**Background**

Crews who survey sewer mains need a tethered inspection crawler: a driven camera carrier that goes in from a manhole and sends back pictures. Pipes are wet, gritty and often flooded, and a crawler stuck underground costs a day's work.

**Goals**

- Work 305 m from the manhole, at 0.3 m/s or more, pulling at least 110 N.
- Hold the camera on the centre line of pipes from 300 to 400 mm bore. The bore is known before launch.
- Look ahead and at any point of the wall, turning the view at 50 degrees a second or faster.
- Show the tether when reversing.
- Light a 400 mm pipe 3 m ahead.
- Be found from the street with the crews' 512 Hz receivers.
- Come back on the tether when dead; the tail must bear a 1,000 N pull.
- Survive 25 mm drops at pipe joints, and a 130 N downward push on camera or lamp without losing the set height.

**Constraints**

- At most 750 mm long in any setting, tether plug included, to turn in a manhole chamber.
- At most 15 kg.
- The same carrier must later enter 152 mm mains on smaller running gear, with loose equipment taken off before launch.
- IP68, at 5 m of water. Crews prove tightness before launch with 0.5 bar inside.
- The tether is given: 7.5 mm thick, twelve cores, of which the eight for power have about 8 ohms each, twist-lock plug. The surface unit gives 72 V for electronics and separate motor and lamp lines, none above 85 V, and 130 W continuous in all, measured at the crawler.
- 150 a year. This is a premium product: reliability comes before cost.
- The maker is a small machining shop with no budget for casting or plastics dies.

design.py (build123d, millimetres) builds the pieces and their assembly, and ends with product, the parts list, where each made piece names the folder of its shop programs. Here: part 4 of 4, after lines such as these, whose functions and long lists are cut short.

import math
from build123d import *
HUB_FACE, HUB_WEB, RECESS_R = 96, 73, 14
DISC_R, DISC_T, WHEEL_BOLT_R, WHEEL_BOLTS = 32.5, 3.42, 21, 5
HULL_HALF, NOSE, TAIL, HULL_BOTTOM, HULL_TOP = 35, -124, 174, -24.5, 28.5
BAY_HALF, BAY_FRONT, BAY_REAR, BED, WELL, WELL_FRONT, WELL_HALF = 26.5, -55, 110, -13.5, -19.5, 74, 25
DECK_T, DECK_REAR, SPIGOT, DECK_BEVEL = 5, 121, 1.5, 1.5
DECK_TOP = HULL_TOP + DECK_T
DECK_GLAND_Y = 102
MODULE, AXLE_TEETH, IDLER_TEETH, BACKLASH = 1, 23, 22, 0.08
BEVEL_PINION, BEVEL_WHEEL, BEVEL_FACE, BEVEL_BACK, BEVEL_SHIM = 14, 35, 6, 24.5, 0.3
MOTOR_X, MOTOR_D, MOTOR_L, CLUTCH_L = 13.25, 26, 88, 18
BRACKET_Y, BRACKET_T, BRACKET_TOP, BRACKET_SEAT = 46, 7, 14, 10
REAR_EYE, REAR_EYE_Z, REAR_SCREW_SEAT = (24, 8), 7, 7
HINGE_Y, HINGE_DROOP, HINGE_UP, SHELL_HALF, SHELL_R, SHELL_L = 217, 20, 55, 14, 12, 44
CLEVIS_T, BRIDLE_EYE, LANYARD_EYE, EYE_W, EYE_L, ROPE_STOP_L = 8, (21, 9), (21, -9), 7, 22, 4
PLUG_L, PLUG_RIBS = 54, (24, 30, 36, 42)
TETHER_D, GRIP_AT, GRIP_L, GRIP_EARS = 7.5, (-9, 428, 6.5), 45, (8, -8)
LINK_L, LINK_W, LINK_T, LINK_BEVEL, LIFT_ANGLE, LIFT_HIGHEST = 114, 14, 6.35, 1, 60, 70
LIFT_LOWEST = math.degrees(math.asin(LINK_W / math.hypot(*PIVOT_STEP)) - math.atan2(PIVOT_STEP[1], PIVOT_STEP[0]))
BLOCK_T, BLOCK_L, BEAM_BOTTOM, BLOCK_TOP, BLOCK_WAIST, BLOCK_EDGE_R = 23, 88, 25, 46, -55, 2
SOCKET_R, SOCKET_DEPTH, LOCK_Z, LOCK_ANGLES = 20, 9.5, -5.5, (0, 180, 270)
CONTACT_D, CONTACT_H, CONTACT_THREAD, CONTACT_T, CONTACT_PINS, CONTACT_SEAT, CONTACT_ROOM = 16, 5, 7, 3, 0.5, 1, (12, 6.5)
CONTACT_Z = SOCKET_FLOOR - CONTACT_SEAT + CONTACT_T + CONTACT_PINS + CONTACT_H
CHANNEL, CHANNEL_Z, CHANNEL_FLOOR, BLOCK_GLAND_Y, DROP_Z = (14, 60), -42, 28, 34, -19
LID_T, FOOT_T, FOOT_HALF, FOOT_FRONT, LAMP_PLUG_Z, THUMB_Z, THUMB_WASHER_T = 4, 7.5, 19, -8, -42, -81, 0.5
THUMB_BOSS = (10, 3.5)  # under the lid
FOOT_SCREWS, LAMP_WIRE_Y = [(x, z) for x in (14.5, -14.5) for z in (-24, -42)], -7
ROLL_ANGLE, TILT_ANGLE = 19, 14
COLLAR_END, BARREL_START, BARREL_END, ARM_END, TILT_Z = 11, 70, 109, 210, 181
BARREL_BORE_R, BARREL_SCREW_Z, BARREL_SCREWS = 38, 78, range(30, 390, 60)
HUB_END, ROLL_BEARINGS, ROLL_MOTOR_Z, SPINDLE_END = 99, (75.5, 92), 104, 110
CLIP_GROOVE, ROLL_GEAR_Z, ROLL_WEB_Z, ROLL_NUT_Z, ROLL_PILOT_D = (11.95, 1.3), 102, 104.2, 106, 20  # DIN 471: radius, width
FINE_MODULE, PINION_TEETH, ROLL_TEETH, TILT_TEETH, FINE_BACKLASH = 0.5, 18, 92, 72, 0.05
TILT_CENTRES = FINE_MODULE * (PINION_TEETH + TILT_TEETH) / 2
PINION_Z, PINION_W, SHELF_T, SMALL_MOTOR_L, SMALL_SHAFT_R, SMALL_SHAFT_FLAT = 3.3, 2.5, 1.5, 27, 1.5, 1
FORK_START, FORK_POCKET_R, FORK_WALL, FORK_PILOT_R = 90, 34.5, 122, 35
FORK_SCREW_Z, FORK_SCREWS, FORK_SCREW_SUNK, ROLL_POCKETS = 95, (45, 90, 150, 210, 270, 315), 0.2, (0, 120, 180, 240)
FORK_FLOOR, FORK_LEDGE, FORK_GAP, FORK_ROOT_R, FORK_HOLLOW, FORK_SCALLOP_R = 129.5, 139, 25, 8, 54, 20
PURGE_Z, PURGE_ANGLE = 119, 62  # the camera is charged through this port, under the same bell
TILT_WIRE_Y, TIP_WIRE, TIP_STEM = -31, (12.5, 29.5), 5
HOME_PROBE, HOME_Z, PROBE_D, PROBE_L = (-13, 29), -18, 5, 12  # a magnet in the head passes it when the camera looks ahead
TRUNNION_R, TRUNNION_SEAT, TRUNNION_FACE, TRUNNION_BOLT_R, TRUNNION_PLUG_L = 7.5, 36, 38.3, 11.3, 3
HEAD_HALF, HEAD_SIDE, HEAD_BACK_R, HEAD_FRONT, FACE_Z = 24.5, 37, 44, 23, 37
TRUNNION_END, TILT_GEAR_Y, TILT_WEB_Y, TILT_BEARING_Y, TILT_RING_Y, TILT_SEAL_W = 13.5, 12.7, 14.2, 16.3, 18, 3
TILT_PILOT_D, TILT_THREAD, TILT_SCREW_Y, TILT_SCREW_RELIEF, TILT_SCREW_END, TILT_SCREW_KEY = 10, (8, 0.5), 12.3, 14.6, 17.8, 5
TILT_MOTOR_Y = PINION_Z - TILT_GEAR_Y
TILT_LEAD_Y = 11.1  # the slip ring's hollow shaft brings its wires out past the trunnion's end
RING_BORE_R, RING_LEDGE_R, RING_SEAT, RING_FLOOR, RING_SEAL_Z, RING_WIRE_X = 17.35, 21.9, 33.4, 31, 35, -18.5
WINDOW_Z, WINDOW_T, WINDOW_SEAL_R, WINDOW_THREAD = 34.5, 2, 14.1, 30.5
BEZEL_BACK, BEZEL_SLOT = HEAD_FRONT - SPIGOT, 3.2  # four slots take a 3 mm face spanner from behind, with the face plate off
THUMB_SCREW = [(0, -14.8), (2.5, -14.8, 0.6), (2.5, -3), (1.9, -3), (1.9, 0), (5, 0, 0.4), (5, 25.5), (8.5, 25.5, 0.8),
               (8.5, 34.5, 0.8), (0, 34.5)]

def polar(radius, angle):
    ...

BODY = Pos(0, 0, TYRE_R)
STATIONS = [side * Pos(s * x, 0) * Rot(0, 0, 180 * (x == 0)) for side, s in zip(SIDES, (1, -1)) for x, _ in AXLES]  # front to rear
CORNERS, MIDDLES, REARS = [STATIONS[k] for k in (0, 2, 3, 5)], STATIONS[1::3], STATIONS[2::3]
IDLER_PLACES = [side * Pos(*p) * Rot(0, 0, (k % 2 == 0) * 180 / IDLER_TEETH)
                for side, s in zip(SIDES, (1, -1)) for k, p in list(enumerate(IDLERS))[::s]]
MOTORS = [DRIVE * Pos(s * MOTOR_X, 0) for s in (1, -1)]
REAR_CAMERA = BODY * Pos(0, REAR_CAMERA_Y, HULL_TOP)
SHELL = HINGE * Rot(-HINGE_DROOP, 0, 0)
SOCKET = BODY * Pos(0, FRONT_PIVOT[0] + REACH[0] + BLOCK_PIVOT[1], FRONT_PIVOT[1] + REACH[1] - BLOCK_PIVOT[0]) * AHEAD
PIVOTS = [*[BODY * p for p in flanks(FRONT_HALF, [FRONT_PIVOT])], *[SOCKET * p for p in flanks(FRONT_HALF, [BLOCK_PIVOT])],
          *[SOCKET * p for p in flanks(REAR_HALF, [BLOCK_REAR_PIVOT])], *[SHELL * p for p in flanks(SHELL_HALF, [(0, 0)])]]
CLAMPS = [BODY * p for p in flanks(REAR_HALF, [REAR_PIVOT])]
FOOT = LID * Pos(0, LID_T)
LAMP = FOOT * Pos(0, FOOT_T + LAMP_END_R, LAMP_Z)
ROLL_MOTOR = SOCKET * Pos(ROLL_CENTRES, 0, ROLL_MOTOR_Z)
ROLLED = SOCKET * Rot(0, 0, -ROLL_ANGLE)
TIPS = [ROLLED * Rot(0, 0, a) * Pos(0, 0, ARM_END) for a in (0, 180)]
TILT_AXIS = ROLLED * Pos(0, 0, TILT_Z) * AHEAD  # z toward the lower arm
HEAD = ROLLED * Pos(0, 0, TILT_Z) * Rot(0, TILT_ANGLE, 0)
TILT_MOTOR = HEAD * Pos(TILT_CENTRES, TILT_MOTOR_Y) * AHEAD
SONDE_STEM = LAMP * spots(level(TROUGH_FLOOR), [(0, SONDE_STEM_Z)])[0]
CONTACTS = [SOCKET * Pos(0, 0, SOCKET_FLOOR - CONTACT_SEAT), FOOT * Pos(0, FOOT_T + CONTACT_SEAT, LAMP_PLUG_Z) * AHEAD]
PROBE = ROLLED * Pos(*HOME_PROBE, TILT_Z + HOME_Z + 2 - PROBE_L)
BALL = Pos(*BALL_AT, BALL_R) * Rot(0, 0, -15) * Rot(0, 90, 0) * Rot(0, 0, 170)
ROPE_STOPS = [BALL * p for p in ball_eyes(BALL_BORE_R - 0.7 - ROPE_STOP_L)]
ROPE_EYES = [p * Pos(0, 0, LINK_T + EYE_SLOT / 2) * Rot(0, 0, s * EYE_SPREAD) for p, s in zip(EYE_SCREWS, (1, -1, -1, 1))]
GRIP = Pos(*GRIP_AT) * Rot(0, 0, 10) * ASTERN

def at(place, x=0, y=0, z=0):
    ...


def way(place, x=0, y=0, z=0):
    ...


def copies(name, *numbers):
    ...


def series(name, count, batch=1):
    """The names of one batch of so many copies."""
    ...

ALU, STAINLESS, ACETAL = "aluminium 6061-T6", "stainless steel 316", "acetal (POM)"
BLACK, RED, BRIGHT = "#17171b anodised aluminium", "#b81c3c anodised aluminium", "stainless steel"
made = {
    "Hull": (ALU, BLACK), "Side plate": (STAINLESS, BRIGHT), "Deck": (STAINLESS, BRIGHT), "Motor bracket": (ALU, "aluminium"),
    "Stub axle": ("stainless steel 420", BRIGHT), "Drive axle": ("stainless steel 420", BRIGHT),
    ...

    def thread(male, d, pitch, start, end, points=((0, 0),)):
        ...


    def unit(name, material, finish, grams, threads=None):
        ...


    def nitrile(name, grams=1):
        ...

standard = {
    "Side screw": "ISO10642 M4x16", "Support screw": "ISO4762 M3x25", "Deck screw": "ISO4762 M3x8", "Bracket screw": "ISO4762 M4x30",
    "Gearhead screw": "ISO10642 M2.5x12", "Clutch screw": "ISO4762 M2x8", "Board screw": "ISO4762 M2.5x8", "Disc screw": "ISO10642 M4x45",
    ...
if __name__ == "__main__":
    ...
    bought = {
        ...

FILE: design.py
        "Lead bush": unit("nylon cable bush 7 x 8 x 10", "PA6", "black plastic", 0.2),
        "Board spacer": unit("tinned brass spacer 2.7 x 5 x 2.5", "brass C360", BRIGHT, 0.3),  # one carries the earth from the body board to the hull's bare ledge
        "Gear key": unit("parallel key DIN 6885 AB 4 x 4 x 6", "steel C45", "steel", 0.7),
        "Idler bush": unit("drawn-cup needle roller bearing HK0607, 6 x 10 x 7", "steel", "steel", 1.8),
        "Pivot bush": unit("flanged polymer bush 6 x 8 x 7.35", "acetal (POM)", "grey plastic", 0.4),
        "Pivot screw": unit("low-head shoulder screw 6 x 7.5, M5, hardened to 40 HRC", "stainless steel 420", BRIGHT, 5, thread(True, 5, 0.8, 0, -7)),
        "Eye screw": unit("low-head shoulder screw 6 x 18, M5, hardened to 40 HRC", "stainless steel 420", BRIGHT, 7, thread(True, 5, 0.8, 0, -7)),
        "Friction washer": unit("bronze friction washer 6.4 x 25 x 1", "phosphor bronze", "bronze", 4),
        "Grit washer": unit("thrust washer 18 x 32 x 1", "acetal (POM)", "black plastic", 0.8),
        "Roll grit washer": unit("thrust washer 30 x 47 x 1", "acetal (POM)", "black plastic", 1.4),
        "Axle seal": nitrile("double-lip shaft seal 18 x 24 x 4", 2), "Sleeve O-ring": nitrile("O-ring 24 x 1", 0.1), "Bay seal": nitrile("shaft seal 10 x 17 x 3"),
        "Roll seal": nitrile("shaft seal 30 x 37 x 4", 3), "Side O-ring": nitrile("O-ring 142 x 1.5"), "Deck O-ring": nitrile("O-ring 135 x 1.5"),
        "Lid O-ring": nitrile("O-ring 45 x 1", 0.2), "Bezel O-ring": nitrile("O-ring 54 x 1", 0.2), "Cap O-ring": nitrile("O-ring 32 x 1", 0.2),
        "Face O-ring": nitrile("O-ring 60 x 1", 0.2), "Collar O-ring": nitrile("O-ring 48 x 1.5", 0.3), "Hub O-ring": nitrile("O-ring 73 x 1.5", 0.5),
        "Tip O-ring": nitrile("O-ring 2.7 x 1", 0.02), "Beacon O-ring": nitrile("O-ring 2.7 x 1", 0.02), "Tilt seal": nitrile("shaft seal 15 x 21 x 3"),
        "Ring outer O-ring": nitrile("O-ring 44 x 1", 0.15), "Ring inner O-ring": nitrile("O-ring 32.5 x 1", 0.1),
        "Fork O-ring": nitrile("O-ring 73 x 1.5", 0.5), "Socket O-ring": nitrile("O-ring 31 x 1.5", 0.2), "Foot O-ring": nitrile("O-ring 13 x 1.5", 0.1),
        "Housing O-ring": {"bought": "ORING 16.5x1.5"}, "Glass O-ring": {"bought": "ORING 17x1.5"}, "Window O-ring": {"bought": "ORING 27x1"},
        "Rear camera O-ring": {"bought": "ORING 9x1.5"}, "Trunnion O-ring": {"bought": "ORING 16x1"}, "Arm O-ring": nitrile("O-ring 13 x 1", 0.05)}
    bought["Tether socket"]["threads"] += thread(True, 16, 2, 3, 13)
    pieces = {**{name: {"folder": name.lower().replace(" ", "_"), "material": m, "finish": f} for name, (m, f) in made.items()},
              **{name: {"bought": size, "finish": BRIGHT, "material": "steel" if "Hull bearing" in name else "stainless steel 420" if "bearing" in name else STAINLESS}
                 for name, size in standard.items()}, **bought}
    for name, planned in {
            "Camera collar": thread(True, 50, 1, COLLAR_END + 2.2, 19) + thread(False, 8, 0.75, CONTACT_Z, CONTACT_Z + CONTACT_THREAD),
            "Camera base": thread(False, 50, 1, 13.5, 21) + thread(True, ROLL_PILOT_D, 1, ROLL_NUT_Z - 1, SPINDLE_END),
            "Window bezel": thread(True, 28, 1, BEZEL_BACK, RING_FLOOR - 2) + thread(False, WINDOW_THREAD, 0.5, WINDOW_Z + 1, FACE_Z + 1.5),
            "Face plate": thread(False, 28, 1, HEAD_FRONT - SPIGOT, RING_FLOOR),
            "Trunnion": thread(False, *TILT_THREAD, TRUNNION_END, TILT_RING_Y) + thread(False, 10, 0.75, 34, TRUNNION_FACE),
            "Tilt clutch screw": thread(True, *TILT_THREAD, TILT_SCREW_RELIEF, TILT_SCREW_END),
            "Thumb screw": thread(True, 5, 0.8, -3, THUMB_SCREW[0][1]),
            "Socket lid": [{"male": False, "d": 5, "pitch": 0.8, "from": [0, LID_T, THUMB_Z], "to": [0, -THUMB_BOSS[1], THUMB_Z]}]}.items():
        pieces[name]["threads"] = planned

    # ------------------------------------------------------------ bodies, joins and joints
    X, UP, BACK, FORE = [1, 0, 0], [0, 0, 1], [0, 1, 0], [0, -1, 0]
    AXLE_NAMES = ["left front", "left middle", "left drive", "right front", "right middle", "right drive"]
    AXLE_COPIES = ["Stub axle-1", "Stub axle-2", "Drive axle-1", "Stub axle-3", "Stub axle-4", "Drive axle-2"]
    WHEEL_NAMES = [name for name in AXLE_NAMES if "middle" not in name]

    def ones(*names):
        return [f"{name}-1" for name in names]

    def hinge(name, on, moves, place, axis=X, **more):
        return {"name": name, "type": "hinge", "on": on, "moves": moves, "at": at(place), "axis": axis, **more}

    bodies = {
        "hull": ["Hull-1"],
        "rear links": [*series("Rear link", 2), "Lift brace-1", *series("Brace screw", 4), *copies("Pivot bush", 5, 6)],
        "left link": ["Front link-1", *copies("Pivot bush", 1, 3)], "right link": ["Front link-2", *copies("Pivot bush", 2, 4)],
        "socket": [*ones("Socket block", "Socket lid", "Lid O-ring", "Key pin", "Lamp foot", "Toe screw", "Thumb screw", "Thumb washer", "Foot O-ring",
                         "Housing O-ring", "Lamp housing", "Lamp bezel", "Lens plate", "Lamp cap", "Lamp board", "Bezel O-ring", "Cap O-ring", "Beacon",
                         "Beacon O-ring", "Sonde cover", "Camera collar", "Socket O-ring", "Camera base", "Collar O-ring", "Roll slip ring",
                         "Roll gear", "Roll circlip", "Roll clutch spring", "Roll clutch nut", "Roll seal sleeve", "Sleeve O-ring"),
                   "Lift gland-2", *copies("Pivot screw", 3, 4, 5, 6), *series("Lid screw", 7), *copies("Board screw", 6, 7),
                   *[c for name in ("Sealed socket", "Contact block", "Bezel screw", "Roll bearing inner ring") for c in series(name, 2)],
                   *[c for name in ("Lamp optic", "Lamp glass", "Glass O-ring", "Camera lock screw") for c in series(name, 3)],
                   *[c for name in ("Foot screw", "Cap screw", "Lens screw") for c in series(name, 4)]],
        "fork": [*ones("Fork", "Roll hub", "Roll seal", "Barrel", "Hub O-ring", "Fork O-ring", "Roll motor mount", "Roll motor", "Roll slip ring rotor",
                       "Purge screw", "Camera board", "Trunnion", "Trunnion O-ring", "Trunnion plug", "Tilt block", "Home sensor", "Tilt gear",
                       "Tilt clutch spring", "Tilt clutch screw", "Tilt slip ring", "Tilt bearing inner ring", "Arm O-ring", "Roll grit washer"), *series("Fork screw", 6),
                 *series("Barrel screw", 6), *series("Tip screw", 4), *series("Trunnion screw", 4), *copies("Board spacer", 4, 5), *copies("Board screw", 4, 5),
                 *[c for name in ("Roll bearing", "Mount screw", "Mount sleeve", "Motor screw", "Tip shim", "Tip light", "Tip O-ring", "Tip guard")
                   for c in series(name, 2)]],
        "head": [*ones("Head", "Head frame", "Tilt motor", "Tilt slip ring rotor", "Zoom module", "Face plate", "Face O-ring", "Ring board", "Light ring",
                       "Ring outer O-ring", "Ring inner O-ring", "Window bezel", "Window", "Window O-ring", "Window ring", "Tilt bearing", "Tilt seal",
                       "Tilt pin", "Home magnet"), *series("Face screw", 4), *copies("Motor screw", 3, 4),
                 *[c for name in ("Frame screw", "Frame dowel", "Zoom screw") for c in series(name, 2)]],
        "roll pinion": ["Roll motor shaft-1", "Pinion-1"], "tilt pinion": ["Tilt motor shaft-1", "Pinion-2"],
        "connector": [*ones("Connector shell", "Lead bush", "Tether socket", "Tether plug", "Tether grip"), *copies("Pivot screw", 7, 8)]}
    lift_range = [LIFT_ANGLE - LIFT_HIGHEST, round(LIFT_ANGLE - LIFT_LOWEST, 1)]

    joints = [
        hinge("lift", "hull", "rear links", CLAMPS[0], range=lift_range, holds_by=["Friction washer-1", "Rear link-1"]),
        hinge("left link", "hull", "left link", PIVOTS[0]), hinge("right link", "hull", "right link", PIVOTS[1]),
        hinge("level", "rear links", "socket", PIVOTS[4]),
        hinge("camera roll", "socket", "fork", SOCKET * Pos(0, 0, ROLL_BEARINGS[0]), FORE),
        hinge("camera tilt", "fork", "head", HEAD, way(HEAD, y=1)),
        hinge("roll pinion", "fork", "roll pinion", ROLL_MOTOR, FORE), hinge("tilt pinion", "head", "tilt pinion", TILT_MOTOR, way(HEAD, y=1)),
        hinge("tether hinge", "hull", "connector", SHELL, range=[0, HINGE_UP], holds_by="hand")]
    couples = [{"follows": "roll pinion", "drive": "camera roll", "ratio": ROLL_TEETH / PINION_TEETH, "between": ["Pinion-1", "Roll gear-1"]},
               {"follows": "tilt pinion", "drive": "camera tilt", "ratio": TILT_TEETH / PINION_TEETH, "between": ["Pinion-2", "Tilt gear-1"]}]
    # Bought seals, polymer bushes and m6 dowels are drawn at nominal size; their tolerance grips
    pressed = [("Roll seal-1", "Roll hub-1"), ("Lead bush-1", "Connector shell-1"), ("Key pin-1", "Socket block-1"), ("Roll seal sleeve-1", "Camera base-1"),
               *zip(series("Pivot bush", 8), [*series("Front link", 2) * 2, *series("Rear link", 2), *["Tail clevis-1"] * 2]),
               *[(c, "Head-1") for c in ones("Tilt bearing", "Tilt seal", "Tilt pin") + series("Frame dowel", 2)],
               *[(c, "Hull-1") for c in series("Bay seal", 2) + series("Bracket dowel", 4)],
               *[(c, "Roll hub-1") for name in ("Roll bearing", "Mount sleeve") for c in series(name, 2)]]
    bonded = [("Rear camera-1", "Rear camera housing-1"), ("Roll slip ring-1", "Camera base-1"), ("Tilt slip ring-1", "Trunnion-1"),
              ("Ring board-1", "Face plate-1"), ("Pinion-1", "Roll motor shaft-1"), ("Pinion-2", "Tilt motor shaft-1"),
              ("Contact block-1", "Socket block-1"), ("Contact block-2", "Lamp housing-1"), ("Home sensor-1", "Fork-1"), ("Home magnet-1", "Head-1"),
              *[(c, "Lamp board-1") for c in series("Lamp optic", 3)]]
    vulcanised = [*zip(series("Tyre", 4), series("Inner hub", 4)), *zip(series("Outer tyre", 4), series("Outer hub", 4))]
    for n, (name, shaft, place) in enumerate(zip(AXLE_NAMES, AXLE_COPIES, STATIONS), 1):
        plate = f"Side plate-{(n + 2) // 3}"
        bodies[name] = [shaft, *[f"{piece}-{n}" for piece in ("Axle gear", "Gear key", "Hull bearing inner ring", "Side bearing inner ring",
                                                              "Thrust washer", "Axle circlip")]]
        joints.append(hinge(name, "hull", name, place))
        pressed += [(f"Hull bearing-{n}", "Hull-1"), (f"Side bearing-{n}", plate), (f"Axle seal-{n}", plate)]
    for n, name in enumerate(WHEEL_NAMES, 1):
        bodies[name] += [*[f"{piece}-{n}" for piece in ("Inner hub", "Tyre", "Outer hub", "Outer tyre", "Wheel disc", "Wheel screw")],
                         *series("Disc screw", WHEEL_BOLTS, n), *series("Drive pin", 2, n)]
        pressed += [(c, f"Inner hub-{n}") for c in series("Drive pin", 2, n)]
    for n, place in enumerate(IDLER_PLACES, 1):
        bodies[f"idler {n}"] = [f"Idler-{n}", f"Idler bush-{n}"]
        joints.append(hinge(f"idler {n}", "hull", f"idler {n}", place))
        pressed += [(f"Idler pin-{n}", "Hull-1"), (f"Idler bush-{n}", f"Idler-{n}")]
    for n, place in enumerate(ROPE_EYES, 1):
        bodies[f"eye {n}"] = [f"Rope eye-{n}"]
        joints.append(hinge(f"eye {n}", "hull", f"eye {n}", place, slack=True))
    for n, side in enumerate(("left", "right"), 1):
        bodies[f"{side} middle"] += [f"Axle guard-{n}", f"Guard washer-{n}", f"Guard screw-{n}"]
        bodies[f"{side} drive"] += [f"Bevel wheel-{n}", f"Bevel set screw-{n}"]
        bodies[f"{side} motor"] = [f"{piece}-{n}" for piece in ("Gearmotor shaft", "Clutch rotor", "Pinion shim", "Bevel pinion")]  # the clutch is shut
        pressed += [(f"Pinion bush-{n}", "Pinion bracket-1"), (f"Stop pin-{n}", "Tail clevis-1")]
        bonded.append((f"Bevel pinion-{n}", f"Clutch rotor-{n}"))  # against its shim, once a dry fit has proved the mesh
        joints.append(hinge(f"{side} motor", "hull", f"{side} motor", MOTORS[n - 1], BACK if n == 1 else FORE))
        couples.append({"follows": f"{side} motor", "drive": f"{side} drive", "ratio": BEVEL_WHEEL / BEVEL_PINION,
                        "between": [f"Bevel pinion-{n}", f"Bevel wheel-{n}"]})
        gears = [(AXLE_NAMES[k - 1], f"Axle gear-{k}", AXLE_TEETH) for k in range(3 * n - 2, 3 * n + 1)]
        idlers = [(f"idler {k}", f"Idler-{k}", IDLER_TEETH) for k in range(6 * n - 5, 6 * n + 1)]
        train = [gears[0], *idlers[:3], gears[1], *idlers[3:], gears[2]]
        couples += [{"follows": a[0], "drive": b[0], "ratio": -b[2] / a[2], "between": [a[1], b[1]]} for a, b in zip(train, train[1:])][::-1]

    # ------------------------------------------------------------ order of assembly
    def put(names, direction=None, travel=30, **more):
        return {"put": [names] if isinstance(names, str) else names, **({"from": direction, "travel": travel} if direction else {}), **more}

    def stack(direction, travel, *steps):
        """Steps that all come the same way."""
        return [put(names, direction, travel) for names in steps]

    def group(name, first, *steps):
        return {"group": name, "steps": [put(first), *steps]}

    def bearings(name, *numbers):
        return copies(f"{name} bearing", *numbers) + copies(f"{name} bearing inner ring", *numbers)

    # Medium threadlocker goes on the roll clutch nut, the M50 thread, glands and sockets, and on all screws but the eye screws, which have
    # locknuts, and those that the crew undoes: thumb, lift lock, camera lock, port and purge screws. The window's M28 and M30.5 get one drop
    # of the weak grade. It is not listed among the joins
    LEFT, RIGHT, DOWN = X, [-1, 0, 0], [0, 0, -1]
    OUTWARD = list(enumerate(((LEFT, RIGHT), (RIGHT, LEFT)), 1))
    LOOK, UNDER, OVER = way(HEAD, z=1), way(HEAD, y=-1), way(HEAD, y=1)
    order = [
        put("Hull-1"), put([*series("Fill valve", 2), "Nose screw-1"], FORE, 70),
        group("drive", "Motor bracket-1", put(series("Drive gearmotor", 2) + series("Gearmotor shaft", 2), FORE),
              *stack(BACK, 30, series("Gearhead screw", 6), series("Clutch field", 2) + series("Clutch rotor", 2), series("Clutch screw", 4)),
              group("support", "Pinion bracket-1", put(series("Pinion bush", 2), FORE)),
              *stack(BACK, 30, series("Pinion shim", 2), "@support", series("Bevel pinion", 2))),
        *stack(UP, 60, series("Bracket dowel", 4), "@drive", series("Bracket screw", 2) + series("Support screw", 2))]
    for n, (out, inward) in OUTWARD:
        three = range(3 * n - 2, 3 * n + 1)
        order += [
            *stack(out, 20, f"Bay seal-{n}", bearings("Hull", *three), series("Idler pin", 6, n)),
            put(f"Bevel wheel-{n}", path=[[2.2 * out[0], 0, 0], [0, 0, 60]]),
            *[step for k in range(6 * n - 5, 6 * n + 1)
              for step in (group(f"idler {k}", f"Idler-{k}", put(f"Idler bush-{k}", out, 12)), put(f"@idler {k}", out, 50))],
            group(f"side {n}", f"Side plate-{n}", put(series("Side bearing", 3, n) + [f"Side O-ring-{n}"], inward),
                  *stack(out, 60, series("Axle seal", 3, n) + [f"Port screw-{n}"], series("Grit washer", 3, n), [AXLE_COPIES[k - 1] for k in three]),
                  *stack(inward, 50, *[series(name, 3, n) for name in ("Side bearing inner ring", "Thrust washer", "Axle circlip")]),
                  *[put(f"Gear key-{k}", path=[way(STATIONS[k - 1], x=3), way(STATIONS[k - 1], z=-40)]) for k in three],
                  put(series("Axle gear", 3, n), inward, 40)),
            *stack(out, 50, f"@side {n}", series("Side screw", 8, n)), put(f"Bevel set screw-{n}", UP, 45)]
    order += [
        *stack(UP, 40, series("Board spacer", 3), "Body board-1", series("Board screw", 3)),
        group("rear camera", "Rear camera housing-1", put("Rear camera-1", BACK), put("Rear camera O-ring-1", DOWN)),
        *stack(UP, 30, "@rear camera", series("Rear camera screw", 2)),
        # the tail lead is drawn in and its gland tightened in free air; the clevis comes after
        group("tail", "Connector shell-1", *stack(way(SHELL, y=1), 40, "Lead bush-1", "Tether socket-1")), *stack(BACK, 40, "Tail gland-1", "@tail"),
        group("clevis", "Tail clevis-1", put("Pivot bush-7", RIGHT, 10), put("Pivot bush-8", LEFT, 10)),
        put("@clevis", path=[BACK, [0, 0, 70]]), put(series("Clevis screw", 4), BACK, 40),
        put(["Pivot screw-7", "Stop pin-1"], LEFT), put(["Pivot screw-8", "Stop pin-2"], RIGHT),
        group("deck", "Deck-1", put("Lift gland-1", UP)), *stack(UP, 30, "Deck O-ring-1", "@deck", series("Deck screw", 10)),
        group("socket", "Socket block-1", put("Lift gland-2", BACK), put("Key pin-1", FORE),
              group("left rear link", "Rear link-1", put("Pivot bush-5", RIGHT), put("Lift brace-1", RIGHT), put(series("Brace screw", 2), LEFT)),
              *stack(LEFT, 60, "@left rear link", "Pivot screw-5"), group("right rear link", "Rear link-2", put("Pivot bush-6", LEFT)),
              *stack(RIGHT, 30, "@right rear link", ["Pivot screw-6", *series("Brace screw", 2, 2)])),
        put("@socket", UP, 40), put(series("Friction washer", 2), [0, 0.8, 0.6], 120)]
    for n, (out, inward) in OUTWARD:
        order += [group(f"front link {n}", f"Front link-{n}", put(copies("Pivot bush", n, n + 2), inward)),
                  *stack(out, 30, f"Friction washer-{n + 2}", f"Clamp plate-{n}", f"Lock spring-{n}", f"Lift lock screw-{n}",
                         f"@front link {n}", copies("Pivot screw", n, n + 2))]
    order += [
        group("camera", "Camera base-1", put(ones("Roll slip ring", "Roll slip ring rotor"), FORE),
              group("collar", "Camera collar-1", put(ones("Sealed socket", "Socket O-ring"), BACK), put("Collar O-ring-1", FORE)), put("@collar", BACK),
              *stack(FORE, 50, *ones("Sleeve O-ring", "Roll seal sleeve", "Roll grit washer")),
              group("roll hub", "Roll hub-1", *stack(BACK, 20, bearings("Roll", 1), "Roll seal-1"),
                    *stack(FORE, 20, bearings("Roll", 2), "Hub O-ring-1", series("Mount sleeve", 2)),
                    group("roll drive", "Roll motor mount-1", put(ones("Roll motor", "Roll motor shaft"), BACK),
                          *stack(FORE, 15, series("Motor screw", 2), "Pinion-1")), *stack(FORE, 35, "@roll drive", series("Mount screw", 2))),
              *stack(FORE, 50, "@roll hub", *ones("Roll circlip", "Roll gear", "Roll clutch spring", "Roll clutch nut")),
              group("fork", "Fork-1",
                    group("head", "Head-1", *stack(UNDER, 30, bearings("Tilt", 1), "Tilt seal-1"),
                          *stack(OVER, 30, ones("Tilt pin", "Home magnet"), "Tilt block-1")),
                    put("@head", FORE, 80), put("Tilt gear-1", path=[way(HEAD, y=1), way(HEAD, z=60)]),
                    group("trunnion", "Trunnion-1", *stack(OVER, 30, *ones("Trunnion O-ring", "Arm O-ring"))),
                    *stack(UNDER, 35, "@trunnion", series("Trunnion screw", 4)),
                    *[put(name, path=[way(HEAD, y=6), way(HEAD, z=60)]) for name in ones("Tilt clutch spring", "Tilt clutch screw")],
                    put(ones("Tilt slip ring", "Tilt slip ring rotor"), UNDER),  # its lead is then fed into the arm through the open trunnion
                    group("frame", "Head frame-1", put(ones("Tilt motor", "Tilt motor shaft"), OVER),
                          *stack(UNDER, 15, series("Motor screw", 2, 2), "Pinion-2"), put("Zoom module-1", LOOK, 40),
                          put(series("Zoom screw", 2), way(HEAD, z=-1))),
                    put("@frame", path=[way(HEAD, x=1.1), way(HEAD, z=70)]), *stack(LOOK, 70, series("Frame dowel", 2), series("Frame screw", 2)),
                    group("face", "Face plate-1", put("Ring board-1", LOOK),
                          group("light ring", "Light ring-1", put("Ring outer O-ring-1", LOOK)), put("@light ring", LOOK),
                          group("window", "Window bezel-1", put("Ring inner O-ring-1", way(HEAD, z=-1)),
                                *stack(LOOK, 20, *ones("Window O-ring", "Window", "Window ring"))), put("@window", LOOK)),
                    *stack(LOOK, 35, "Face O-ring-1", "@face", series("Face screw", 4)),
                    *[group(f"tip light {n}", f"Tip light-{n}", put(f"Tip O-ring-{n}", BACK, 10)) for n in (1, 2)],
                    *stack(FORE, 25, series("Tip shim", 2), "@tip light 1", "@tip light 2", series("Tip guard", 2), series("Tip screw", 4)),
                    *stack(BACK, 70, "Home sensor-1", copies("Board spacer", 4, 5), "Camera board-1", copies("Board screw", 4, 5), "Fork O-ring-1"),
                    put("Trunnion plug-1", UNDER), put("Purge screw-1", way(ROLLED, *polar(1, PURGE_ANGLE)))),
              put("@fork", FORE, 50), *[put(f"Fork screw-{n}", way(SOCKET, *polar(1, a))) for n, a in enumerate(FORK_SCREWS, 1)], put("Barrel-1", BACK, 130),
              *[put(f"Barrel screw-{n}", way(SOCKET, *polar(1, a))) for n, a in enumerate(BARREL_SCREWS, 1)]),
        *stack(FORE, 30, "Contact block-1", "@camera"),
        *[put(f"Camera lock screw-{n}", way(SOCKET, *polar(1, a))) for n, a in enumerate(LOCK_ANGLES, 1)],
        group("lamp", "Lamp housing-1", *stack(FORE, 30, "Lamp board-1", copies("Board screw", 6, 7), series("Lamp optic", 3), "Bezel O-ring-1"),
              group("bezel", "Lamp bezel-1", *stack(BACK, 20, series("Glass O-ring", 3), series("Lamp glass", 3), "Lens plate-1", series("Lens screw", 4))),
              put("@bezel", FORE), put(series("Bezel screw", 2), BACK, 55),
              group("beacon", "Beacon-1", put("Beacon O-ring-1", DOWN, 10)), put("@beacon", UP), put("Contact block-2", DOWN),
              *stack(BACK, 55, "Sonde cover-1", "Cap O-ring-1", "Lamp cap-1", series("Cap screw", 4)),
              *stack(DOWN, 20, "Housing O-ring-1", "Lamp foot-1", series("Foot screw", 4)), put("Toe screw-1", FORE)),
        group("lid", "Socket lid-1", *stack(UP, 30, "Sealed socket-2", "Foot O-ring-1")),
        *stack(UP, 30, "Lid O-ring-1", "@lid", series("Lid screw", 7), "@lamp", "Thumb washer-1", "Thumb screw-1")]
    for n, place in enumerate(CORNERS, 1):
        out = way(place, z=1)
        order += [group(f"wheel {n}", f"Inner hub-{n}", put(f"Tyre-{n}", out, 50), put(series("Drive pin", 2, n), way(place, z=-1)),
                        group(f"twin {n}", f"Outer hub-{n}", put(f"Outer tyre-{n}", out, 50)),
                        *stack(out, 50, f"@twin {n}", f"Wheel disc-{n}", series("Disc screw", WHEEL_BOLTS, n))),
                  *stack(out, 80, f"@wheel {n}", f"Wheel screw-{n}")]
    order += [put("Tether plug-1", way(SHELL, y=1), 15), put(ones("Tether grip", "Tow ball"), UP), put(series("Rope stop", 2), way(BALL, z=1))]
    order += [put(copies("Rope eye", *pair) + copies("Eye nut", *pair), side) for pair, side in (((1, 2), UP), ((3, 4), DOWN))]
    for n, (out, _) in OUTWARD:
        order += stack(out, 90, f"Axle guard-{n}", f"Guard washer-{n}", f"Guard screw-{n}", copies("Eye screw", n, n + 2))

    # ------------------------------------------------------------ wiring
    def end(on, by, place, point, out, **more):
        return {"on": on, "by": by, "at": at(place, *point), "out": way(place, *out), **more}

    def header(board, ref, **more):
        return {"board": f"{board} board-1", "ref": ref, **more}

    def hold(by, place, point, along, **more):
        return {"by": by, "at": at(place, *point), "along": way(place, *along), **more}

    def board_stake(side, along):
        """A dab of silicone on the flank of the tether's header."""
        return hold("glue", BODY, (side * 18, 55, 23.5), along, on="Body board-1")

    def way_points(place, *points):
        return [at(place, *p) for p in points]

    def cores(nets):
        """Net, pin, colour and amps; the return carries what the supplies beside it bring."""
        back = round(sum(NETS[net][1] for net in nets.split() if net in SUPPLIES), 2)
        return [(net, pin, *NETS.get(net, ("black", back))) for pin, net in enumerate(nets.split(), 1)]

    def wires(a, b, size, nets, first=1):
        return [[net, f"{a}.{first + pin - 1}", f"{b}.{pin}", f"{size} PTFE {colour}", amps] for net, pin, colour, amps in cores(nets)]

    def cable(kind, d, a, b, nets, thin=""):
        return {"kind": kind, "d": d, "from": a, "to": b,
                "cores": [[net, str(pin), str(pin), colour + " 0.14 mm2" * (net in thin.split()), amps] for net, pin, colour, amps in cores(nets)]}

    def pigtail(name, after, source, plug, length, points, size, nets, **lay):
        """The wires that a bought unit comes with."""
        return {"name": name, "after": after, "ends": {"unit": source, "plug": plug},
                "runs": [{"via": ["unit", length, *points, "plug"], **lay}], "wires": wires("unit", "plug", size, nets)}

    NETS = {  # colour, amps
        "ML_A": ("brown", 1), "ML_FUSED": ("brown", 1), "ML_B": ("blue", 1), "MR_A": ("pink", 1), "MR_FUSED": ("pink", 1), "MR_B": ("grey", 1),
        "PE": ("green-yellow", 0.01), "COIL": ("violet", 0.17), "+72V": ("red", 0.8), "BODY_24V": ("red", 0.17), "CAM_24V": ("red", 0.7),
        "VIDEO_P": ("yellow", 0.02), "VIDEO_N": ("orange", 0.02), "DATA_P": ("green", 0.01), "DATA_N": ("white", 0.01),
        "FRONT_VIDEO": ("yellow", 0.02), "FRONT_REF": ("blue", 0.02), "REAR_VIDEO": ("yellow", 0.02), "REAR_REF": ("blue", 0.02),
        "LAMP_IN": ("white", 0.7), "LAMP": ("white", 0.7), "BEACON": ("violet", 0.02), "DATA": ("green", 0.01), "HOME": ("green", 0.01),
        "+12V": ("orange", 0.3), "+3V3": ("red", 0.02), "LIGHTS": ("white", 0.1), "ZOOM": ("green", 0.01),
        **{f"{axis}_{line}": rating for axis in ("ROLL", "TILT")
           for line, rating in (("1", ("brown", 0.2)), ("2", ("blue", 0.2)), ("A", ("grey", 0.01)), ("B", ("violet", 0.01)))}}
    SUPPLIES = ("+72V", "BODY_24V", "CAM_24V", "LAMP_IN", "LAMP", "BEACON", "+12V", "+3V3")
    PAIRS = "VIDEO_P VIDEO_N DATA_P DATA_N"
    TETHER, LIFT = f"ML_A ML_B MR_A MR_B +72V GND LAMP_IN PE {PAIRS}", "CAM_24V GND LAMP BEACON DATA FRONT_VIDEO FRONT_REF"
    CAMERA, LAMP_PINS = "DATA FRONT_VIDEO FRONT_REF GND CAM_24V", "LAMP GND BEACON"
    TILT_DRIVE, ZOOM = "TILT_1 TILT_2 TILT_A TILT_B GND +3V3", "ZOOM FRONT_VIDEO FRONT_REF GND"
    PX, NX, PY, NY, PZ, NZ = (1, 0, 0), (-1, 0, 0), (0, 1, 0), (0, -1, 0), (0, 0, 1), (0, 0, -1)
    TETHER_BIGHT = [[-30, 340, 14], [-68, 338, 5], [-98, 368, 5], [-68, 398, 5], [-36, 398, 5]]
    harnesses = [
        {"name": "Tether", "after": "Tether grip-1",
         "ends": {"plug": end("Tether socket-1", "M17 12", SHELL, (0, SHELL_L + 3 + PLUG_L, 0), PY, drawn="Tether plug-1"),
                  "reel": {"by": "open", "at": [-50, 586, 4.5], "out": [0.2, -1, 0], "body": "connector"}},  # it goes on to the reel
         "holds": {"grip": hold("Tether grip-1", GRIP, (0, 0, GRIP_L / 2), PZ)},
         # an open bight before the grip leaves the pull to the lanyards, from astern to upright and 70 degrees aside
         "runs": [["plug", 280, *TETHER_BIGHT, "grip", 142, "reel"]],  # the last 0.4 m of 305
         "cables": [cable("12x0.75 grey PUR cable, six twisted pairs", TETHER_D, "plug", "reel", TETHER, PAIRS)]},
        {"name": "Tail lead", "after": "@tail",
         "ends": {"socket": end("Tether socket-1", "lead", SHELL, (0, SHELL_L - 10, 0), NY), "board": header("Body", "J1", fitted_in_place=True)},
         "holds": {"gland": hold("Tail gland-1", BODY, (0, TAIL + 16, 0), NY)},
         "runs": [["socket", 60.3, "gland", 136, *way_points(BODY, (0, BAY_REAR, 0), (0, 87, 9)), "board"]],
         "cables": [cable("12x0.22 PTFE flex cable", 5.5, "socket", "board", TETHER)]},
        # this lead and the lift cable's wires are staked with silicone, high over the open bevel gears
        {"name": "Rear camera lead", "after": "@rear camera",
         "ends": {"unit": end("Rear camera-1", "lead", REAR_CAMERA, (0, 1, REAR_EYE_Z), NY), "plug": header("Body", "J6")},
         "holds": {"wall": hold("glue", BODY, (7, BAY_REAR - 1.5, 15), PZ, on="Hull-1"), "edge": board_stake(1, NY)},
         "runs": [{"via": ["unit", 100, *way_points(BODY, (0, 159, 28), (0, 159, 9), (0, 150, 4), (2, 112, 4)), "wall",
                           63, *way_points(BODY, (7, 102, 23), (11, 80, 24)), "edge", 22, "plug"], "cover": "sleeve"}],
         "wires": wires("unit", "plug", "AWG28", "BODY_24V GND REAR_VIDEO REAR_REF")},
        *[pigtail(f"{side} motor lead", "Body board-1", end(f"Drive gearmotor-{n}", "lead", BODY, (s * MOTOR_X, -45, MOTOR_D / 2), PZ),
                  header("Body", f"J{n + 1}"), 24, [], "AWG24", f"M{side[0]}_FUSED M{side[0]}_B", cover="twisted")
          for n, s, side in ((1, 1, "Left"), (2, -1, "Right"))],
        *[pigtail(f"{side} clutch lead", "Body board-1", end(f"Clutch field-{n}", "lead", BODY, (s * (MOTOR_X + 6.25), BRACKET_Y + CLUTCH_L - 1, 10.8), (0, 0.9, 0.4)),
                  header("Body", f"J{n + 3}"), 20, [], "AWG28", "BODY_24V COIL") for n, s, side in ((1, 1, "Left"), (2, -1, "Right"))],
        {"name": "Lift cable", "after": "Deck O-ring-1",
         "ends": {"board": header("Body", "J7", fitted_in_place=True),
                  "low": {"by": "strip", "at": at(BODY, 0, DECK_GLAND_Y, DECK_TOP - 7), "along": UP},
                  "high": {"by": "strip", "at": at(SOCKET, 0, BLOCK_GLAND_Y, -70), "along": FORE, "body": "socket"},
                  "camera": end("Contact block-1", "solder", CONTACTS[0], (0, 1, -3), PY, row=X, pitch=1.25),
                  "lamp": end("Sealed socket-2", "solder", FOOT, (0, -CONTACT_THREAD, LAMP_PLUG_Z), NY, row=X, pitch=1.25)},
         "holds": {"edge": board_stake(-1, PY),
                   "deck": hold("Lift gland-1", BODY, (0, DECK_GLAND_Y, DECK_TOP + 14), PZ, after="@deck"),
                   "block": hold("Lift gland-2", SOCKET, (0, BLOCK_GLAND_Y, -BLOCK_L - 14), PZ, after="@socket")},
         "runs": [["board", 25, "edge", 58, *way_points(BODY, (-11, 78, 23), (-3, 96, 20)), "low"],
                  ["low", 20, "deck"],
                  {"via": ["deck", 156, "block"], "cover": "grey sleeve"},
                  ["block", 31, "high"],
                  ["high", 130, *way_points(SOCKET, (-3, 32, -55), (3, 31, -40), (0, 33, -25), (0, 22, DROP_Z), (0, 8, DROP_Z)), "camera"],
                  ["high", 72, *way_points(SOCKET, (4, 38, -45), (3, 40, -22), (-3, 37, -32)), "lamp"]],
         "cables": [cable("7x0.14 flex cable with a twisted video pair", 4.7, "low", "high", LIFT)],
         "wires": [*wires("board", "low", "AWG26", LIFT),
                   *[[net, f"high.{LIFT.split().index(net) + 1}", *rest] for name, nets in (("camera", CAMERA), ("lamp", LAMP_PINS))
                     for net, _, *rest in wires("high", name, "AWG26", nets)]]},
        {"name": "Lamp wires", "after": "Lamp housing-1",
         "ends": {"board": header("Lamp", "J1", out=BACK),
                  "plug": end("Contact block-2", "solder", CONTACTS[1], (0, 0, -4), NZ, row=X, pitch=1.25),
                  "beacon": end("Beacon-1", "lead", SONDE_STEM, (0, 0, 3.5), PZ)},
         "runs": [["plug", 75, *way_points(LAMP, (-8, -3, -40), (-16, -5, -34), (-8, -6, -27), (0, LAMP_WIRE_Y, -21)), "board"],
                  ["plug", 62, *way_points(LAMP, (7, -5, -28), (16, -4, -35), (8, -3, -42)), "beacon"]],
         "wires": [*wires("plug", "board", "AWG28", "LAMP GND"), *wires("plug", "beacon", "AWG28", "GND BEACON", 2)]},
        pigtail("Neck wires", "Roll slip ring-1", end("Roll slip ring-1", "lead", SOCKET, (0, 0, 88), NZ),
                end("Sealed socket-1", "solder", SOCKET, (0, 0, CONTACT_Z + CONTACT_THREAD), PZ, row=X, pitch=1.25), 138,
                way_points(SOCKET, (0, 0, 62), (15, 0, 48), (0, -17, 40), (-13, 0, 30)), "AWG28", CAMERA),
        pigtail("Roll ring lead", "Roll clutch nut-1", end("Roll slip ring rotor-1", "lead", ROLLED, (0, 0, 109), PZ), header("Camera", "J1"), 95,
                way_points(ROLLED, (6, -2, 112.5), (18, -10, 112.5), (12, -25, 113), (-3, -22, 112.5), (-6, -4, 113)), "AWG28", CAMERA),
        pigtail("Roll motor lead", "Roll clutch nut-1", end("Roll motor-1", "lead", ROLL_MOTOR, (0, 6, 1.5 - SMALL_MOTOR_L), PY), header("Camera", "J2"), 92,
                way_points(SOCKET, (28, 9, 86), (29, 8.8, 105), (25, 16, 112), (13, 26, 113), (12, 16, 114), (26, 7, 115)), "AWG32", "+3V3 GND ROLL_A ROLL_B ROLL_1 ROLL_2"),
        *[pigtail(f"Tip light lead {n}", "Camera board-1", end(f"Tip light-{n}", "lead", tip, (*TIP_WIRE, -TIP_STEM), NZ), header("Camera", f"J{n + 3}"), 101,
                  way_points(tip, *[(*TIP_WIRE, z - ARM_END) for z in (TILT_Z, FORK_FLOOR, FORK_WALL)]), "AWG30", "+12V LIGHTS", dressed=True)
          for n, tip in enumerate(TIPS, 1)],
        pigtail("Home sensor lead", "Camera board-1", end("Home sensor-1", "lead", PROBE, (0, 0, 0), NZ), header("Camera", "J6"), 41,
                way_points(ROLLED, *[(*HOME_PROBE, z) for z in (FORK_FLOOR, FORK_WALL)]), "AWG30", "+3V3 GND HOME", dressed=True),
        pigtail("Tilt ring lead", "Camera board-1", end("Tilt slip ring-1", "lead", TILT_AXIS, (0, 0, 27), PZ), header("Camera", "J3", fitted_in_place=True), 80,
                way_points(ROLLED, (0, TILT_WIRE_Y, TILT_Z - 8), (0, TILT_WIRE_Y, FORK_WALL + 2)), "AWG32", f"{TILT_DRIVE} {ZOOM} +12V LIGHTS", cover="sleeve"),
        pigtail("Tilt motor wires", "@frame", end("Tilt slip ring rotor-1", "lead", HEAD, (0, 0.1 - TILT_LEAD_Y, 1.5), PZ),
                end("Tilt motor-1", "solder", HEAD, (TILT_CENTRES, TILT_MOTOR_Y + SMALL_MOTOR_L - 1.5, 6), PZ, row=way(HEAD, x=1), pitch=1.27), 58,
                way_points(HEAD, (3, -11, 8), (12, -11, 14), (21, -8, 16), (22.5, 8, 16)), "AWG32", TILT_DRIVE),
        {"name": "Head wires", "after": "@frame",
         "ends": {"rotor": end("Tilt slip ring rotor-1", "lead", HEAD, (-1.5, 0.1 - TILT_LEAD_Y, 0), NX),
                  "zoom": end("Zoom module-1", "JST SH 5", HEAD, (-16, 0, 10), NX, row=LOOK, fitted_in_place=True),
                  "ring": header("Ring", "J1", out=way(HEAD, z=-1))},
         "holds": {"fan": {"at": at(HEAD, -20, 0.1 - TILT_LEAD_Y, 4), "along": way(HEAD, x=-1)}},
         "runs": [["rotor", 19.2, "fan"], ["fan", 25, *way_points(HEAD, (-28, -6, 6)), "zoom"],
                  ["fan", 62, *way_points(HEAD, (-27, -8, -4), (-26, 6, -2), (-23, 6, 15)), "ring"]],
         "wires": [*wires("rotor", "zoom", "AWG32", ZOOM), *wires("rotor", "ring", "AWG32", "+12V LIGHTS", 5),
                   ["+12V", "ring.1", "zoom.5", "AWG32 PTFE orange", 0.2]]}]

    def from_eye(n):
        return [[f"eye {n}", at(ROPE_EYES[n - 1], x=x), way(ROPE_EYES[n - 1], x=1)] for x in (EYE_L - 4, EYE_L + 4)]

    def rope(eye, stop, *between):
        """From an eye on the clevis to a stop in the ball."""
        return {"d": 4, "finish": "#8f8768 plastic",
                "through": [*from_eye(eye), *[["hull", *p] for p in between], *[["hull", at(stop, z=z), way(stop, z=-1)] for z in (16, 0)]]}

    def lanyard(eye, ear):
        """Takes the tether's pull from the grip to the clevis, past the plug."""
        return {"d": 3, "finish": "#8f8768 plastic", "through": [*from_eye(eye), ["connector", at(GRIP, x=ear, z=4), way(GRIP, z=1)]]}

    product = {
        "name": "Sewer inspection crawler", "yearly": 150, "pieces": pieces, "bodies": bodies,
        "joins": [[*pair, "press"] for pair in pressed] + [[*pair, "glue"] for pair in bonded] + [[*pair, "overmould"] for pair in vulcanised],
        "joints": joints, "couples": couples,
        "loops": [{"between": [link, "socket"], "at": at(place), "axis": X} for link, place in zip(("left link", "right link"), PIVOTS[2:4])],
        "stops": [{"joint": "lift", "at": lift_range[0], "between": ["Rear link-1", "Deck-1"]},
                  {"joint": "lift", "at": lift_range[1], "between": ["Rear link-1", "Deck-1"]},
                  *[{"joint": "tether hinge", "at": end, "between": ["Connector shell-1", "Stop pin-1"]} for end in (0, HINGE_UP)]],
        "drives": [*[{"joint": f"{side} drive", "by": [f"Drive gearmotor-{n}", f"Gearmotor shaft-{n}"], "rated": 4, "peak": 10, "speed": 330}
                     for n, side in enumerate(("left", "right"), 1)],
                   {"joint": "camera roll", "by": ones("Roll motor", "Roll motor shaft"), "rated": 0.5, "peak": 1, "speed": 60},
                   {"joint": "camera tilt", "by": ones("Tilt motor", "Tilt motor shaft"), "rated": 0.3, "peak": 0.6, "speed": 60}],
        "rolls": {"along": FORE, "wheels": [[name, f"Tyre-{n}", f"Outer tyre-{n}"] for n, name in enumerate(WHEEL_NAMES, 1)]},
        "tools": [{"on": "Window-1", "at": at(HEAD, z=FACE_Z), "payload_kg": 0}],
        # Rails. The control unit's isolated, current-limited outputs reach J1 of the body board over 305 m of tether, 8 ohms a power core.
        #   ML, MR   48 V at the motor, 1 A; 2.2 A for 3 s, after which the unit folds back to 1 A; its amplifiers add the tether's drop, to 85 V:
        #            F1, F2 (1.25 A) > motor leads > drive gearmotors, whose bay a thermistor watches
        #   +72V     0.53 A with every load at its peak, when 58 V arrive; limited to 0.8 A: F3 > converters U1 and U2 of the body board
        #   BODY_24V 0.46 A of 1 A from U1: clutch leads > both clutches > Q1; K1 > Q2; rear camera lead; U3 > the board's 3.3 V;
        #            Q4 > F5 > BEACON > lift cable > lamp wires > beacon
        #   CAM_24V  0.4 A, 0.7 A peak, of 1 A from U2: lift cable > neck wires > roll slip ring > camera board
        #   LAMP     a constant current of up to 0.7 A, which is 10 V at the lamp: F4 > lift cable > lamp wires > lamp board
        #   +12V     0.7 A, 1.2 A peak, of 2 A from U1 of the camera board: U4 > roll motor lead; U5 > tilt slip ring > tilt motor;
        #            Q1 > tip light leads, and tilt slip ring > ring board; tilt slip ring > zoom module
        #   +3V3     30 mA from its U2: controller U3, pressure sensor U6, gravity sensor U7 (upright), home sensor (ahead) and both encoders
        #   PE       bonds the hull to the unit, whose insulation monitor cuts all outputs
        # Each camera's video has a return of its own up to relay K1 and the differential line driver; commands come by RS-485,
        # which bears the 12 V that the return stands above the unit's. Clutches, camera and beacon are switched each by itself.
        # The stop button is on the control unit. It cuts ML and MR, and over DATA opens the clutches and halts roll and tilt, as a silent line does.
        "cables": [rope(1, ROPE_STOPS[0], ([43, 240, 80], [0.6, 0.4, 0.7]), ([78, 256, 106], [0.8, 0.6, 0])),
                   rope(2, ROPE_STOPS[1], ([0, 258, 64], [0.9, 0.4, -0.1]), ([80, 262, 46], [0.9, 0.3, -0.3])),
                   *map(lanyard, (3, 4), GRIP_EARS)],
        "harnesses": harnesses, "order": order,
        "show": [{"light": True, "seconds": 0.3}, {"move": {"roll": 300}, "seconds": 1.6},
                 {"move": {"camera tilt": 76}, "seconds": 0.8}, {"move": {"camera roll": 360}, "seconds": 1.8},
                 {"move": {"camera tilt": -TILT_ANGLE, "lift": 48}, "seconds": 1.2}, {"move": {"roll": 0, "lift": 0, "camera tilt": 0}, "seconds": 1.5}],
        "spec": {"grams": 15000,
                 "size": [2 * (HULL_HALF + HUB_FACE), None, 266], "ip": 68,
                 "volts": 72, "watts": 130,
                 "loads": [{"in": "Hull-1", "bar": 0.5}, {"joint": "lift", "newton_metres": 18}, {"on": "Tail clevis-1", "newtons": 1000, "way": BACK},
                           *[{"on": eye, "newtons": 500, "way": BACK} for eye in copies("Rope eye", 3, 4)]]}}
